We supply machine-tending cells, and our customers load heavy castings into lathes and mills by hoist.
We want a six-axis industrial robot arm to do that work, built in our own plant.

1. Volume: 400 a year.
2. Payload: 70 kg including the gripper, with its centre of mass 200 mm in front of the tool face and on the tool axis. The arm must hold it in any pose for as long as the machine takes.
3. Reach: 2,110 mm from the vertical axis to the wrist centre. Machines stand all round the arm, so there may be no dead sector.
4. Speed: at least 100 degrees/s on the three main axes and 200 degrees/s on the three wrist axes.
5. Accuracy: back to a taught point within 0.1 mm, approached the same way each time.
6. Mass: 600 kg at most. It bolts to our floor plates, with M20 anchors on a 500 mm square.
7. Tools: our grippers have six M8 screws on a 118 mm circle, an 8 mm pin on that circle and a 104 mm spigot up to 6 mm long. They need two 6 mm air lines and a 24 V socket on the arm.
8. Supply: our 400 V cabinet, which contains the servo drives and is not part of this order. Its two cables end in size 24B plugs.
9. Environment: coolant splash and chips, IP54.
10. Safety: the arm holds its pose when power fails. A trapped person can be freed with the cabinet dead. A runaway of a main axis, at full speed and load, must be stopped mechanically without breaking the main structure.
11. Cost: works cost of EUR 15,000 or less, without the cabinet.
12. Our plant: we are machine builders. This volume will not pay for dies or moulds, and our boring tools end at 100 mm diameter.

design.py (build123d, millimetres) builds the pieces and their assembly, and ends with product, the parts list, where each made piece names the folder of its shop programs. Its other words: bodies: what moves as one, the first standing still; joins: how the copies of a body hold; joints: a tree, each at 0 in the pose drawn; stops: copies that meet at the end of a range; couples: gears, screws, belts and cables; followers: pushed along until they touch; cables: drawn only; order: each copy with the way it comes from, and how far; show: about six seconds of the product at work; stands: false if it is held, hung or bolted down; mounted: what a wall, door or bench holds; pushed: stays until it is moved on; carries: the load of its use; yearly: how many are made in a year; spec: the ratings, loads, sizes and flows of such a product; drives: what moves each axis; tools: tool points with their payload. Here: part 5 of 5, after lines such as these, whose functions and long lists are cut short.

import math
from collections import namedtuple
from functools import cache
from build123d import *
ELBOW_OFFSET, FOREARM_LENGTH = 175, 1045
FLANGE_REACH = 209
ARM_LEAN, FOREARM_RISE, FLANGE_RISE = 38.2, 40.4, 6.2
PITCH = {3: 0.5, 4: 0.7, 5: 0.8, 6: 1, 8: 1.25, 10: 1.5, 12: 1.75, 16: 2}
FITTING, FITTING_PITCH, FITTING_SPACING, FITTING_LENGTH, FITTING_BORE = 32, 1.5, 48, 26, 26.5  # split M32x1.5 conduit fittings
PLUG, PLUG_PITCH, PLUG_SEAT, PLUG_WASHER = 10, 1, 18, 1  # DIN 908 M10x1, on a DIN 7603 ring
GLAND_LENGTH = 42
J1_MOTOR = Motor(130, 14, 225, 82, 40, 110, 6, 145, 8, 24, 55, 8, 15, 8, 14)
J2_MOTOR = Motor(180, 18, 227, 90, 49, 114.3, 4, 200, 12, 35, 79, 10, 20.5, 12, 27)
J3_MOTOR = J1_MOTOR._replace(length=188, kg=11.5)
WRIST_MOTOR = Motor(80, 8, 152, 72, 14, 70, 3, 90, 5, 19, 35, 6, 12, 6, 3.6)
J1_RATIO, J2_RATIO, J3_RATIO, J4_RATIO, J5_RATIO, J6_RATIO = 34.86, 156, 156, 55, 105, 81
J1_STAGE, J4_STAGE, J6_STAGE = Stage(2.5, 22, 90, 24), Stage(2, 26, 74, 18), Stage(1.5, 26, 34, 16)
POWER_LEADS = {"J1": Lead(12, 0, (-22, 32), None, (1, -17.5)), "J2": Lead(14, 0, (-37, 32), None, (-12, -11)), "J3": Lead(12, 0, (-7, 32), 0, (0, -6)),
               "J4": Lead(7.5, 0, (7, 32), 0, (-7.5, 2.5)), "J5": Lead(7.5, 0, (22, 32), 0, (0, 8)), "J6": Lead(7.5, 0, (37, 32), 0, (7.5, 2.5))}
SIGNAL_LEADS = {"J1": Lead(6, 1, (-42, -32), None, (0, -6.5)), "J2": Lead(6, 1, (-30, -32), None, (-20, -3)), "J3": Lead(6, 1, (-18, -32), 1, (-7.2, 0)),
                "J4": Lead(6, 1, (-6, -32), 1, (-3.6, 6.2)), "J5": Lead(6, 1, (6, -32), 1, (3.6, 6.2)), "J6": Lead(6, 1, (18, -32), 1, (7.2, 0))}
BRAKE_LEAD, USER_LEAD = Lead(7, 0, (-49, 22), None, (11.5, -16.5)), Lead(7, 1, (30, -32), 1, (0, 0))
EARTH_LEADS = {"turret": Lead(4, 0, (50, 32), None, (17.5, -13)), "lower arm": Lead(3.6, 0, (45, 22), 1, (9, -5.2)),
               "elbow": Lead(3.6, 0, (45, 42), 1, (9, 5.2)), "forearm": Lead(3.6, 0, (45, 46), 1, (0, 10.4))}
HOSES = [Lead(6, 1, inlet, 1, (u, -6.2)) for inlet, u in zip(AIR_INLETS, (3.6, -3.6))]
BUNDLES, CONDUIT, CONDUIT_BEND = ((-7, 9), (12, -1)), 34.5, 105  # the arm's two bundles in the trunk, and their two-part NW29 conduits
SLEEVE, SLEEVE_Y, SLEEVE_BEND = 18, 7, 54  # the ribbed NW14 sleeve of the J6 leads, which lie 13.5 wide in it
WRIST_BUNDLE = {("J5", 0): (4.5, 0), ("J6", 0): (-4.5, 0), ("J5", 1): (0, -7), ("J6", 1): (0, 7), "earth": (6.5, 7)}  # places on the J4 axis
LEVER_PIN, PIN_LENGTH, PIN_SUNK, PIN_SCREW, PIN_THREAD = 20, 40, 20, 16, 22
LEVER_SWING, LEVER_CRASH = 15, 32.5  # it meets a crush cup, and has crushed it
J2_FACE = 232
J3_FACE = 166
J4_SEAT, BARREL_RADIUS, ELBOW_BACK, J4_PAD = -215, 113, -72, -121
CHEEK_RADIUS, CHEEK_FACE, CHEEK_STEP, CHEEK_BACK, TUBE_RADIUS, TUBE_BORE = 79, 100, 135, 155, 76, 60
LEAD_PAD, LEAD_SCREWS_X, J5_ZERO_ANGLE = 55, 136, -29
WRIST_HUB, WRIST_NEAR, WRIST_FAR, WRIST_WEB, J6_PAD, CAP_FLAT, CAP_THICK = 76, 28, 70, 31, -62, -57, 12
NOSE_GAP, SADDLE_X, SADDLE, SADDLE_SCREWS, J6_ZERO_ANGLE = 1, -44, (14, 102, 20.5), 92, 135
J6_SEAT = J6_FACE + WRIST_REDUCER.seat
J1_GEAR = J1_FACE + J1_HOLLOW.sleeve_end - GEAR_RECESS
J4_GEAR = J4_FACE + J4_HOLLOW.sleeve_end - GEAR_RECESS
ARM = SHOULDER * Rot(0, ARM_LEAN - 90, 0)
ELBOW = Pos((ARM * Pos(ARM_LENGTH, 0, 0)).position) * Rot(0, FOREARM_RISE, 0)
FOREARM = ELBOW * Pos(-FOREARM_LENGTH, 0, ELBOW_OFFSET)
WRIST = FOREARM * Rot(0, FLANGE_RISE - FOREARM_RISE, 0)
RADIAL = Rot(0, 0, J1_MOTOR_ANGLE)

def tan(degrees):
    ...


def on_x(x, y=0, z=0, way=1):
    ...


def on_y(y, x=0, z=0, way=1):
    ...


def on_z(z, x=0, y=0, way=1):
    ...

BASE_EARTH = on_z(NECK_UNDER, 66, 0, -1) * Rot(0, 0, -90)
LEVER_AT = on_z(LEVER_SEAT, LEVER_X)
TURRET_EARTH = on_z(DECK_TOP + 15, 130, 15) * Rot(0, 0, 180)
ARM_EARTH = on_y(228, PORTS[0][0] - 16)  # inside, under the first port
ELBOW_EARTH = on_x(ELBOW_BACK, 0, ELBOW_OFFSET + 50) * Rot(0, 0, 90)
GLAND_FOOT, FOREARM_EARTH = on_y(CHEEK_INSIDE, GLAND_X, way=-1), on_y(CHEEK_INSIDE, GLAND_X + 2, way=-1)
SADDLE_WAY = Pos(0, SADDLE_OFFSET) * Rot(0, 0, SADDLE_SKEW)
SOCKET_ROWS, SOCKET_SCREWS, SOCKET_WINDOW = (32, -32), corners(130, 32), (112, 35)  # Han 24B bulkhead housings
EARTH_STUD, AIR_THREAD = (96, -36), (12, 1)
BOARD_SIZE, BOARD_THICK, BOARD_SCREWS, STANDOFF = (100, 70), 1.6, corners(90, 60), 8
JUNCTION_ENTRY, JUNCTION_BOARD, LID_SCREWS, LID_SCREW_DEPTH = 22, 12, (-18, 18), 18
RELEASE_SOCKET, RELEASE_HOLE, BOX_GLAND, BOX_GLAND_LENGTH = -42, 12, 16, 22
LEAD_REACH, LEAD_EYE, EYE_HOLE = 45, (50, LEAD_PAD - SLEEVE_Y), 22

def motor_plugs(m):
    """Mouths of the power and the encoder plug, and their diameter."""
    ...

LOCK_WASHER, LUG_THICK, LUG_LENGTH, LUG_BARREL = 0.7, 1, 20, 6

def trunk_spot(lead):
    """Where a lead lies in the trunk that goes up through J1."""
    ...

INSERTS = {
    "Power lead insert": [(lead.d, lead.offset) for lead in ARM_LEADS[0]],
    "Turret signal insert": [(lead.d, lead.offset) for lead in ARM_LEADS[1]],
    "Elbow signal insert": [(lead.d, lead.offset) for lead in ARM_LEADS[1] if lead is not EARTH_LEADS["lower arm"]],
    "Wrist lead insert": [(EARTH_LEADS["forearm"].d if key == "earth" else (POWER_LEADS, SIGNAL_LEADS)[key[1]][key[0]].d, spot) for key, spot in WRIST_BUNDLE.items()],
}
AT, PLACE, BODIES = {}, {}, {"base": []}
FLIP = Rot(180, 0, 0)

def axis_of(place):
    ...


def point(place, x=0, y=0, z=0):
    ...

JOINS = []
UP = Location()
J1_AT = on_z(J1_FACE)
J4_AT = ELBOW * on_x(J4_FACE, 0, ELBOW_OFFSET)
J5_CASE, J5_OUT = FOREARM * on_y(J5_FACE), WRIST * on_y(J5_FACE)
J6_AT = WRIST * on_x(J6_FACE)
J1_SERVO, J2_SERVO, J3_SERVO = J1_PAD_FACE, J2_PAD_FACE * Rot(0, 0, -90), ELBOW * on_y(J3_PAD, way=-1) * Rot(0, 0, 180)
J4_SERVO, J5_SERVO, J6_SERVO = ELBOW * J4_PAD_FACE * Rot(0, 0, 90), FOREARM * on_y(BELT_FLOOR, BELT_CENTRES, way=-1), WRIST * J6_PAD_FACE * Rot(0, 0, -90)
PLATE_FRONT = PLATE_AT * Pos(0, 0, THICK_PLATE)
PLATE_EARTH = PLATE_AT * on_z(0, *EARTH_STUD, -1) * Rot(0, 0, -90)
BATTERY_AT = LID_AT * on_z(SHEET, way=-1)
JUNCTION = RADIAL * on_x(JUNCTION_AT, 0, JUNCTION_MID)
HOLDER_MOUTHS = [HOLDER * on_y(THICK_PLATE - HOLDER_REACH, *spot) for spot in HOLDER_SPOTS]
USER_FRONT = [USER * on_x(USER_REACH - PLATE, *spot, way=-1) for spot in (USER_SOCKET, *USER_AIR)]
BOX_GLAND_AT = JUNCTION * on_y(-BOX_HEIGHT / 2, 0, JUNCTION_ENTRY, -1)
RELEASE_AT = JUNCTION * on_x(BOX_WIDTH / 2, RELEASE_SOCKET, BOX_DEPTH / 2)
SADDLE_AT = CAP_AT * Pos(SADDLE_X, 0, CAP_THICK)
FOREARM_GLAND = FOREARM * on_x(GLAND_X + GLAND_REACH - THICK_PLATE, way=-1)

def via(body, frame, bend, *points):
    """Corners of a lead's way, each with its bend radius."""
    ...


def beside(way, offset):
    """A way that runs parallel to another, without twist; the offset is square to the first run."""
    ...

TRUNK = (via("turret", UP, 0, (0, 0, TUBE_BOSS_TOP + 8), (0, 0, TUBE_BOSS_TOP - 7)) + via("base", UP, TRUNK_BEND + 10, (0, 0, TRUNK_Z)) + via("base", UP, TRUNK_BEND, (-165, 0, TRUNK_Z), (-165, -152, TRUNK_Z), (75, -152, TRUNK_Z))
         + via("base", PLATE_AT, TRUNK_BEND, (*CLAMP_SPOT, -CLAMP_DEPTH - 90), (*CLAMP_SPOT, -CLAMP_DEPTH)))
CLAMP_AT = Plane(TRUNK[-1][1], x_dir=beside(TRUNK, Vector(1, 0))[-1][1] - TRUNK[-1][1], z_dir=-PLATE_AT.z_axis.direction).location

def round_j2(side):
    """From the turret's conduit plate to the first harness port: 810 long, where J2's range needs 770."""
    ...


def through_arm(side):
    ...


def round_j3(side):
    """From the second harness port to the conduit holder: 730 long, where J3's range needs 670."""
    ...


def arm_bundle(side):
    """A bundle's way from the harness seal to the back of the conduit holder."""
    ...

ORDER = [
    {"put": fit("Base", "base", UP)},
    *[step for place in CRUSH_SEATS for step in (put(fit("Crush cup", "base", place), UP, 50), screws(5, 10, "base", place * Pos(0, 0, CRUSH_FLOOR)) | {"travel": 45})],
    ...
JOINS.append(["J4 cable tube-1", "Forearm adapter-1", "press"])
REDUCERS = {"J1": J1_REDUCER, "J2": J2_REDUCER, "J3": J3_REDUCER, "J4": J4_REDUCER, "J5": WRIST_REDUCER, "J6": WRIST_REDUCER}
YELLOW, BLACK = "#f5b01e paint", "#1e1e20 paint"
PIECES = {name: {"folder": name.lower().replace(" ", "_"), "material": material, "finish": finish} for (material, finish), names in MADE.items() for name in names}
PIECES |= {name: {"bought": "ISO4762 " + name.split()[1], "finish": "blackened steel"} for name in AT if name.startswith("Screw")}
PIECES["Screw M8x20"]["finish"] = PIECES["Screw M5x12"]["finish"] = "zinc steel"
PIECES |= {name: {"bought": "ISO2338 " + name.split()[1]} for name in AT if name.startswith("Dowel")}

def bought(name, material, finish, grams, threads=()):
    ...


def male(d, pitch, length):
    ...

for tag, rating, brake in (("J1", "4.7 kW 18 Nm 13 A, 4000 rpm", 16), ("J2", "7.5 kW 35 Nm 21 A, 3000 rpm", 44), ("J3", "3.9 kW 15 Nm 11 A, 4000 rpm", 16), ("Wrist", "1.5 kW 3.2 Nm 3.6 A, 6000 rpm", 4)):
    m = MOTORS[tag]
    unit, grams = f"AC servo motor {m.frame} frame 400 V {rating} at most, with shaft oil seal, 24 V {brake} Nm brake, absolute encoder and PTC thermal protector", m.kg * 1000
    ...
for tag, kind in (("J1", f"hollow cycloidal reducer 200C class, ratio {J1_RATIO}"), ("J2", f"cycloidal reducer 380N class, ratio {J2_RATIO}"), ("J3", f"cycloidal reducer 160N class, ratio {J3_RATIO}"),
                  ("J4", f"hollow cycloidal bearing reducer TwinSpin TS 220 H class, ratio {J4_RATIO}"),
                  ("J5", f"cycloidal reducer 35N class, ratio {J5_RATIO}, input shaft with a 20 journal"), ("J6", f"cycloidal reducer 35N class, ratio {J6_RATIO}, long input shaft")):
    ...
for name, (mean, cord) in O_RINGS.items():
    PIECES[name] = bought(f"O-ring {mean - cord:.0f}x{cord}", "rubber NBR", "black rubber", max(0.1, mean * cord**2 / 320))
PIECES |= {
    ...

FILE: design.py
    **{name: bought(f"slit sealing insert IP65 for an M32 fitting, pierced to order for {len(holes)} leads", "rubber EPDM", "black rubber", 5) for name, holes in INSERTS.items()},
    "Clinch nut": {"bought": "CLINCH M4"},
    "End cap": bought("end cap seal 26x7, rubber on a steel cup", "rubber NBR", "black rubber", 2),
    "Standoff": {"bought": f"STANDOFF M3x{STANDOFF}"},
    "Pivot screw": bought(f"shoulder screw ISO 7379 {LEVER_PIN}x{PIN_LENGTH} M{PIN_SCREW} with locking patch", "steel", YELLOW, 205, male(PIN_SCREW, PITCH[PIN_SCREW], PIN_THREAD)),
    "Grease plug": bought("screw plug DIN 908 M10x1", "steel", "zinc steel", 8, male(PLUG, PLUG_PITCH, 8)),
    "Conduit fitting": bought("two-part conduit fitting M32x1.5 for NW29", "PA6", "black plastic", 45, male(FITTING, FITTING_PITCH, 8)),
    "Wrist lead gland": bought("two-part multi-core cable gland M32x1.5", "PA6", "black plastic", 35, male(FITTING, FITTING_PITCH, 8)),
    "User socket": bought("12-pin panel socket M20x1 with cap, 24 V 2 A", "zinc", "dark grey paint", 70, male(20, 1, 8)),
    "Air union": bought("push-in bulkhead union M12x1 for 6 mm hose", "brass", "#3a3a3c plastic", 18, male(*AIR_THREAD, 8)),
    "Lead clip": bought(f"two-part snap-in bushing for an {SLEEVE} ribbed sleeve", "PA6", "grey plastic", 2),
    "Release socket": bought("snap-in 9-pole panel socket IP67 with cap for a 12 hole, 24 V 4 A", "PA6", "black plastic", 5),
    "Box gland": bought("cable gland M16x1.5 IP68 for leads of 5 to 10, with its sealing ring", "PA6", "black plastic", 7, male(BOX_GLAND, FITTING_PITCH, 8)),
    "Gland nut": bought("gland lock nut M16x1.5", "PA6", "black plastic", 1.5, [{"male": False, "d": BOX_GLAND, "pitch": FITTING_PITCH, "from": [0, 0, 0], "to": [0, 0, 5]}]),
    "Power socket": bought("modular bulkhead connector size 24B, 9 poles 690 V 40 A and 24 poles 500 V 16 A", "aluminium", "grey paint", 380),
    "Signal socket": bought("bulkhead connector size 24B, 64 poles, 250 V 10 A", "aluminium", "grey paint", 340),
}


def hinge(name, on, moves, place, limits=None, pose=0):
    return {"name": name, "type": "hinge", "on": on, "moves": moves, "at": point(place), "axis": axis_of(place), **({"range": [round(v - pose, 1) for v in limits]} if limits else {})}


def unit_couple(follows, drive, ratio, between):
    return {"follows": follows, "drive": drive, "ratio": ratio, "between": between, "unit": True}


def gear_couple(tag, drive, stage, wheel):
    return {"follows": f"{tag} rotor", "drive": drive, "ratio": -stage.wheel / stage.pinion, "between": [f"{tag} pinion-1", wheel]}


def drive(joint, size, copy, rated, peak, speed):
    return {"joint": joint, "by": [f"{size} motor stator-{copy}", f"{size} motor rotor-{copy}"], "rated": rated, "peak": peak, "speed": speed, "brake": True}


# Electrics. The controller's cabinet is left out, and every lead starts at the connector plate.
# Rails: 400 V three-phase from the cabinet's six servo drives, on the power socket (40 A poles for J1 to J3, 16 A poles for the rest); 24 V 6 A for the brakes,
# on the power socket; 5 V 1 A for the encoders and 24 V 2 A for the tool, on the signal socket; 3.6 V from the battery board.
# The cabinet fuses each rail; on the battery board each cell has a diode, and 100 ohms limit the current.
# Motor J1, 13 A and 31 A peak: drive 1, lead 4G1.5.     Motor J2, 21 A and 45 A for a second: drive 2, lead 4G2.5.
# Motor J3, 11 A and 24 A peak: drive 3, lead 4G1.5.     Motors J4, J5, J6, 3.6 A and 11 A peak: drives 4 to 6, leads 4G0.75.
# Brakes, 24 V and 0.4 to 1 A: the brake output of their drive, on one more pair in the motor's lead. The brake lead taps all six at the socket, for the brake board's
# surge clamps and blocking diodes. The board has no supply and no transistor: the hand-held release unit brings its own 24 V to the capped release socket,
# through an enabling switch and one button for each axis, so no leak or failed part on the robot can open a brake.
# Encoders: the feedback input of their drive, on three pairs (5 V, data, battery).
# The stop buttons on cabinet and pendant cut the drives' torque and the brakes' 24 V. There is no fan.
# Earth: wires of their own from the power socket to the plate's stud, the base, the turret, the lower arm, the elbow and the forearm.
# Each motor's lead has an earth core too; that of J6 earths the wrist body, through the motor's flange on its bare pad.
# Air: two 6 mm hoses from the connector plate to the elbow.
# The harness goes in as a tested loom with its plugs on, motor ends first: every hole passes a 26 plug, and conduits, fittings and inserts close round the leads.
# The wrist's leads are torsion grade, with thin-walled cores. A gland in the elbow and one in the forearm hold them on the J4 axis, and the 600 between take its twist.


def cable(d, way, finish="black rubber"):
    """Straight runs between corners, which are rounded; two bends that need more than the run between them share it."""
    runs = [b[1] - a[1] for a, b in zip(way, way[1:])]
    backs = [0, *[bend * tan(before.get_angle(after) / 2) for (_, _, bend), before, after in zip(way[1:], runs, runs[1:])], 0]
    shares = [run.length / max(a + b, run.length) for run, a, b in zip(runs, backs, backs[1:])]
    rows = []
    for k, (body, at, _) in enumerate(way):
        back = backs[k] * min(shares[max(k - 1, 0):k + 1])
        for side, heading in [(side, runs[n].normalized()) for side, n in ((-1, k - 1), (1, k)) if 0 <= n < len(runs)]:
            spot = at + heading * side * back
            if not rows or (spot - Vector(rows[-1][1])).length > 0.5:
                rows.append([body, [round(v, 2) for v in spot], [round(v, 4) for v in heading]])
    return {"d": d, "finish": finish, "through": rows}


def up_the_base(lead):
    """From a lead's pin or union, through the harness clamp and the J1 tube, to the top of the harness seal."""
    bend, trunk = 3.5 * lead.d, beside(TRUNK, trunk_spot(lead))[::-1]
    return (via("base", PLATE_FRONT, bend, (*lead.pin, -8 if lead in HOSES else -14), (*lead.pin, -42))
            + via("base", CLAMP_AT, bend, trunk_spot(lead) - Vector(0, 0, 34)) + trunk[1:])


def to_the_elbow(lead):
    """A lead's way in its bundle, as far as the back of the conduit holder."""
    return up_the_base(lead)[:-1] + beside(arm_bundle(lead.bundle), Vector(lead.offset))[1:]


def behind_holder(lead, rise):
    """Runs on straight from the conduit holder to a lead's next corner."""
    *way, (body, end, _) = to_the_elbow(lead)
    return way + [(body, end - HOLDER_MOUTHS[lead.bundle].z_axis.direction * rise, 3.2 * lead.d)]


def through_j4(lead, spot):
    way = via("elbow", ELBOW, 40, (-40, 130, 292), (14, 60, 250), (14, 0, ELBOW_OFFSET)) + via("elbow", ELBOW, 0, (ELBOW_BACK + GLAND_LENGTH, 0, ELBOW_OFFSET), (ELBOW_BACK - 8, 0, ELBOW_OFFSET))
    way += via("forearm", FOREARM_GLAND, 0, (0, 0, -8), (0, 0, GLAND_LENGTH))
    return behind_holder(lead, 36) + beside(way[::-1], (FOREARM * Pos(0, *spot)).position - FOREARM.position)[::-1]


def into(body, mouth, lead):
    return via(body, mouth, 3.2 * lead.d, (0, 0, 3.4 * lead.d), (0, 0, 0))


def in_saddle(y):
    return SADDLE_AT * SADDLE_WAY * Pos(0, 0, WRIST_NEAR - CAP_THICK - y)


def across_j5(y):
    """The sleeve is held in the forearm's bracket, and under the saddle beyond the J5 axis. Between them it only bends, in its own plane between the cap and the J6 motor.
    It has 252 free, and either end of J5 needs 237 at its bend radius."""
    return (via("forearm", FOREARM, SLEEVE_BEND, (LEAD_SCREWS_X + LEAD_REACH + 4, y, LEAD_EYE[0]), (150, y, LEAD_EYE[0]), (50, y, 80))
            + via("wrist", in_saddle(y), SLEEVE_BEND, (24, 0, 0), (-SADDLE[0] / 2, 0, 0)))


def motor_lead(tag, lead):
    m, servo, body = {"J1": (J1_MOTOR, J1_SERVO, "turret"), "J2": (J2_MOTOR, J2_SERVO, "turret"), "J3": (J3_MOTOR, J3_SERVO, "elbow"),
                      "J4": (WRIST_MOTOR, J4_SERVO, "elbow"), "J5": (WRIST_MOTOR, J5_SERVO, "forearm"), "J6": (WRIST_MOTOR, J6_SERVO, "wrist")}[tag]
    k, bend, mouth = lead.socket, 3.2 * lead.d, servo * motor_plugs(m)[lead.socket]
    if tag in ("J1", "J2"):
        way = up_the_base(lead)[:-1] + via(body, UP, bend, (*lead.offset, 436 + 14 * k))
        way += via(body, RADIAL, bend, (75, 88, 500 + 30 * k)) + via(body, mouth, bend, (-70, 0, 70)) if tag == "J1" else via(body, UP, bend, (-62, -110 - 10 * k, 444 + 20 * k))
    elif tag == "J3":
        way = behind_holder(lead, 36) + via(body, ELBOW, bend, (-90, 120, 290 - 12 * k), (15, 100, 190 - 10 * k), (15, 20, 140 - 10 * k), (-20, -60, 84 + 12 * k))
        way += via(body, mouth, bend, (0, 78 + 16 * k, -106), (0, 78 + 16 * k, 3.4 * lead.d))
    elif tag == "J4":
        way = behind_holder(lead, 36) + via(body, ELBOW, bend, (-70, 100, 300 + 10 * k), (-24 + 54 * k, -14, 250 + 10 * k))
    else:
        way = through_j4(lead, WRIST_BUNDLE[tag, k])
        if tag == "J5":
            way += via("forearm", FOREARM, bend, (334 - 6 * k, *WRIST_BUNDLE[tag, k])) + via("forearm", FOREARM, bend, (306, -44, 4))[:k]
        else:
            y = SLEEVE_Y + (SIGNAL_LEADS[tag].d, -POWER_LEADS[tag].d)[k] / -2
            way += via("forearm", FOREARM, bend, (330, *WRIST_BUNDLE[tag, k]), (282, y, 46), (210, y, LEAD_EYE[0])) + across_j5(y)[1:-1]
            way += via(body, in_saddle(y), bend, (-20 + 3 * k, 0, 0)) + via(body, WRIST, bend, *(((-58, y, -78), (34, -12, -82)), ((-56, y, -72), (87, -14, -74)))[k])
    return cable(lead.d, way + into(body, mouth, lead))


def conduits(side):
    """Round J2, inside the lower arm, and round J3."""
    (body, start, _), (_, end, _) = through_arm(side)
    lining = [(body, start + (end - start).normalized() * reach, 0) for reach in (50, (end - start).length - 50)]
    return [cable(CONDUIT, way, "black plastic") for way in (round_j2(side), lining, round_j3(side))]


def into_lug(body, face):
    return via(body, face * Pos(0, 0, LOCK_WASHER + LUG_BARREL / 2), 14, (LUG_LENGTH + 16, 0, 0), (LUG_LENGTH, 0, 0))


def earth_wire(lead, way, body, face):
    """From the power socket's earth terminal to a lug."""
    return cable(lead.d, way + into_lug(body, face), "green rubber")


def base_earth(v, face, *between):
    lead = EARTH_LEADS["turret"]
    way = via("base", PLATE_FRONT, 14, (lead.pin[0], v, -14), (lead.pin[0], v, -50)) + via("base", UP, 14, *between) + via("base", face, 14, (LUG_LENGTH + 16, 0, 44))
    return earth_wire(lead, way, "base", face)


def link_earth(body, way, face, *last):
    return earth_wire(EARTH_LEADS[body], way + via(body, face, 14, *last), body, face)


CABLES = [
    *[motor_lead(tag, leads[tag]) for leads in (POWER_LEADS, SIGNAL_LEADS) for tag in REDUCERS],
    *conduits(0), *conduits(1),
    cable(SLEEVE, across_j5(SLEEVE_Y), "black plastic"),
    cable(BRAKE_LEAD.d, up_the_base(BRAKE_LEAD)[:-1] + via("turret", UP, 24, (*BRAKE_LEAD.offset, 420)) + via("turret", RADIAL, 24, (80, 102, 420), (235, 112, 375))
          + via("turret", BOX_GLAND_AT, 22, (50, 0, BOX_GLAND_LENGTH + 23), (0, 0, BOX_GLAND_LENGTH + 23), (0, 0, -31)) + via("turret", JUNCTION, 0, (0, JUNCTION_BOARD - 26, 18))),
    cable(4, via("turret", JUNCTION, 13, (0, JUNCTION_BOARD + 30, 17), (0, JUNCTION_BOARD + 30, 34), (14, 0, 34)) + via("turret", RELEASE_AT, 13, (0, 0, -34), (0, 0, -9))),
    cable(USER_LEAD.d, behind_holder(USER_LEAD, 60) + via("elbow", ELBOW, 24, (-130, 110, 302), (-125, -70, 295)) + into("elbow", USER_FRONT[0] * on_z(-8, way=-1), USER_LEAD)),
    *[cable(hose.d, behind_holder(hose, 70 + 10 * k) + via("elbow", ELBOW, 26, (-140, 110, 312 + 10 * k), (-138, -60, 310 + 10 * k))
            + into("elbow", USER_FRONT[k + 1] * on_z(-8, way=-1), hose), "black plastic") for k, hose in enumerate(HOSES)],
    cable(4, via("base", BATTERY_AT, 14, (40, 0, STANDOFF + 10), (40, 0, 110)) + via("base", UP, 14, (-110, 120, 60), (150, 70, 60))
          + via("base", PLATE_FRONT, 14, (46, SOCKET_ROWS[1], -70), (46, SOCKET_ROWS[1], -14))),
    base_earth(22, PLATE_EARTH),
    base_earth(42, BASE_EARTH, (160, 70, 122)),
    link_earth("turret", up_the_base(EARTH_LEADS["turret"])[:-1] + via("turret", UP, 14, (*EARTH_LEADS["turret"].offset, 410)), TURRET_EARTH),
    link_earth("lower arm", to_the_elbow(EARTH_LEADS["lower arm"])[:-5], ARM * ARM_EARTH, (LUG_LENGTH + 70, 0, 34), (LUG_LENGTH + 70, 0, 5)),
    link_earth("elbow", behind_holder(EARTH_LEADS["elbow"], 30) + via("elbow", ELBOW, 14, (-66, 120, 286)), ELBOW * ELBOW_EARTH, (LUG_LENGTH + 16, 0, 34)),
    link_earth("forearm", through_j4(EARTH_LEADS["forearm"], WRIST_BUNDLE["earth"]) + via("forearm", FOREARM, 14, (328, *WRIST_BUNDLE["earth"]), (328, 40, 7)), FOREARM * FOREARM_EARTH, (LUG_LENGTH + 44, 0, 40), (LUG_LENGTH + 44, 0, 14)),
]

product = {
    "name": "Six-axis industrial robot arm, 70 kg, 2110 mm",
    "yearly": 400,
    "pieces": PIECES,
    "bodies": BODIES,
    "joins": JOINS,
    "joints": [
        hinge("J1", "base", "turret", J1_AT, (-180, 180)),
        hinge("J2", "turret", "lower arm", ARM * on_y(J2_FACE), (-130, 90), ARM_LEAN),
        hinge("J3", "lower arm", "elbow", ELBOW * on_y(J3_FACE), (-80, 185), FOREARM_RISE - ARM_LEAN),
        hinge("J4", "elbow", "forearm", J4_AT, (-200, 200)),
        hinge("J5", "forearm", "wrist", J5_CASE, (-120, 120), FLANGE_RISE - FOREARM_RISE),
        hinge("J6", "wrist", "flange", J6_AT, (-360, 360)),
        hinge("J1 gear", "turret", "J1 gear", on_z(J1_GEAR)),
        hinge("J1 rotor", "turret", "J1 rotor", J1_SERVO),
        hinge("J2 rotor", "turret", "J2 rotor", J2_SERVO),
        hinge("J3 rotor", "elbow", "J3 rotor", J3_SERVO),
        hinge("J4 gear", "elbow", "J4 gear", ELBOW * on_x(J4_GEAR, 0, ELBOW_OFFSET)),
        hinge("J4 rotor", "elbow", "J4 rotor", J4_SERVO),
        hinge("J5 input", "forearm", "J5 input", FOREARM * on_y(CHEEK_FACE)),
        hinge("J5 rotor", "forearm", "J5 rotor", J5_SERVO * FLIP),
        hinge("J6 input", "wrist", "J6 input", WRIST * on_x(J6_SEAT)),
        hinge("J6 rotor", "wrist", "J6 rotor", J6_SERVO),
        hinge("stop lever", "base", "stop lever", LEVER_AT, (-LEVER_SWING, LEVER_SWING)),
    ],
    "couples": [
        unit_couple("J1 gear", "J1", -J1_RATIO, ["J1 input sleeve-1", "J1 reducer output-1"]),
        gear_couple("J1", "J1 gear", J1_STAGE, "J1 centre gear-1"),
        unit_couple("J2 rotor", "J2", -J2_RATIO, ["J2 input gear-1", "J2 reducer output-1"]),
        unit_couple("J3 rotor", "J3", J3_RATIO, ["J3 input gear-1", "J3 reducer output-1"]),
        unit_couple("J4 gear", "J4", -J4_RATIO, ["J4 input sleeve-1", "J4 reducer output-1"]),
        gear_couple("J4", "J4 gear", J4_STAGE, "J4 centre gear-1"),
        unit_couple("J5 input", "J5", J5_RATIO, ["J5 input shaft-1", "J5 reducer output-1"]),
        {"follows": "J5 rotor", "drive": "J5 input", "between": ["Motor pulley-1", "Input pulley-1"], "belt": "Belt-1"},
        unit_couple("J6 input", "J6", J6_RATIO, ["J6 input shaft-1", "J6 reducer output-1"]),
        gear_couple("J6", "J6 input", J6_STAGE, "J6 wheel-1"),
    ],
    "followers": [{"joint": "stop lever", "between": ["Stop lever-1", "Turret-1"], "pushed": True}],
    "stops": [{"joint": "stop lever", "at": end, "between": ["Stop lever-1", f"Crush cup-{k}"]} for k, end in ((1, -LEVER_SWING), (2, LEVER_SWING))],
    # Torques at the joint: motor x ratio x 0.8, and no more than the reducer's own rating. With 70 kg 200 beyond the flange,
    # J2 holds 3320 N m, J3 1480, and J4 and J5 295; their motors give 4370, 1870, 400 and 403 without a pause, and each brake holds 1.5 times the load or more.
    # At full speed the motors' back-EMF is 265 to 317 V. The peaks of J1 and J3 together tilt the J4 reducer with 3460 N m, and its size allows 4400.
    "drives": [
        drive("J1", "J1", 1, 1960, 4900, 145),
        drive("J2", "J2", 1, 3700, 9300, 115),
        drive("J3", "J3", 1, 1600, 4000, 135),
        drive("J4", "Wrist", 1, 400, 1000, 225),
        drive("J5", "Wrist", 2, 343, 850, 225),
        drive("J6", "Wrist", 3, 270, 810, 280),
    ],
    "tools": [{"on": "Tool flange-1", "at": point(WRIST, -FLANGE_REACH), "payload_kg": 70}],
    "carries": [{"on": ["Tool flange-1"], "newtons": 690}],
    "cables": CABLES,
    "order": ORDER,
    "show": [
        {"move": {"J1": 40, "J2": -62, "J3": -22, "J5": -10}, "seconds": 1.4},
        {"move": {"J2": -84, "J3": -28, "J5": 18, "J6": 90}, "seconds": 0.9},
        {"move": {"J2": -46, "J3": 0, "J5": -30}, "seconds": 0.8},
        {"move": {"J1": -60, "J4": 90, "J5": 95, "J6": -90}, "seconds": 1.4},
        {"move": {"J2": -72, "J3": 18, "J4": 180, "J6": -180}, "seconds": 1},
        {"move": {"J1": 0, "J2": 0, "J3": 0, "J4": 0, "J5": 0, "J6": 0}, "seconds": 1.5},
    ],
    "stands": False,
    "mounted": ["Base-1"],
    "spec": {"grams": 522000, "volts": 400, "watts": 7000, "ip": 54, "loads": [{"on": "Tool flange-1", "newtons": 690, "way": [0, 0, -1], "at": point(WRIST, -FLANGE_REACH - 200)}]},
}
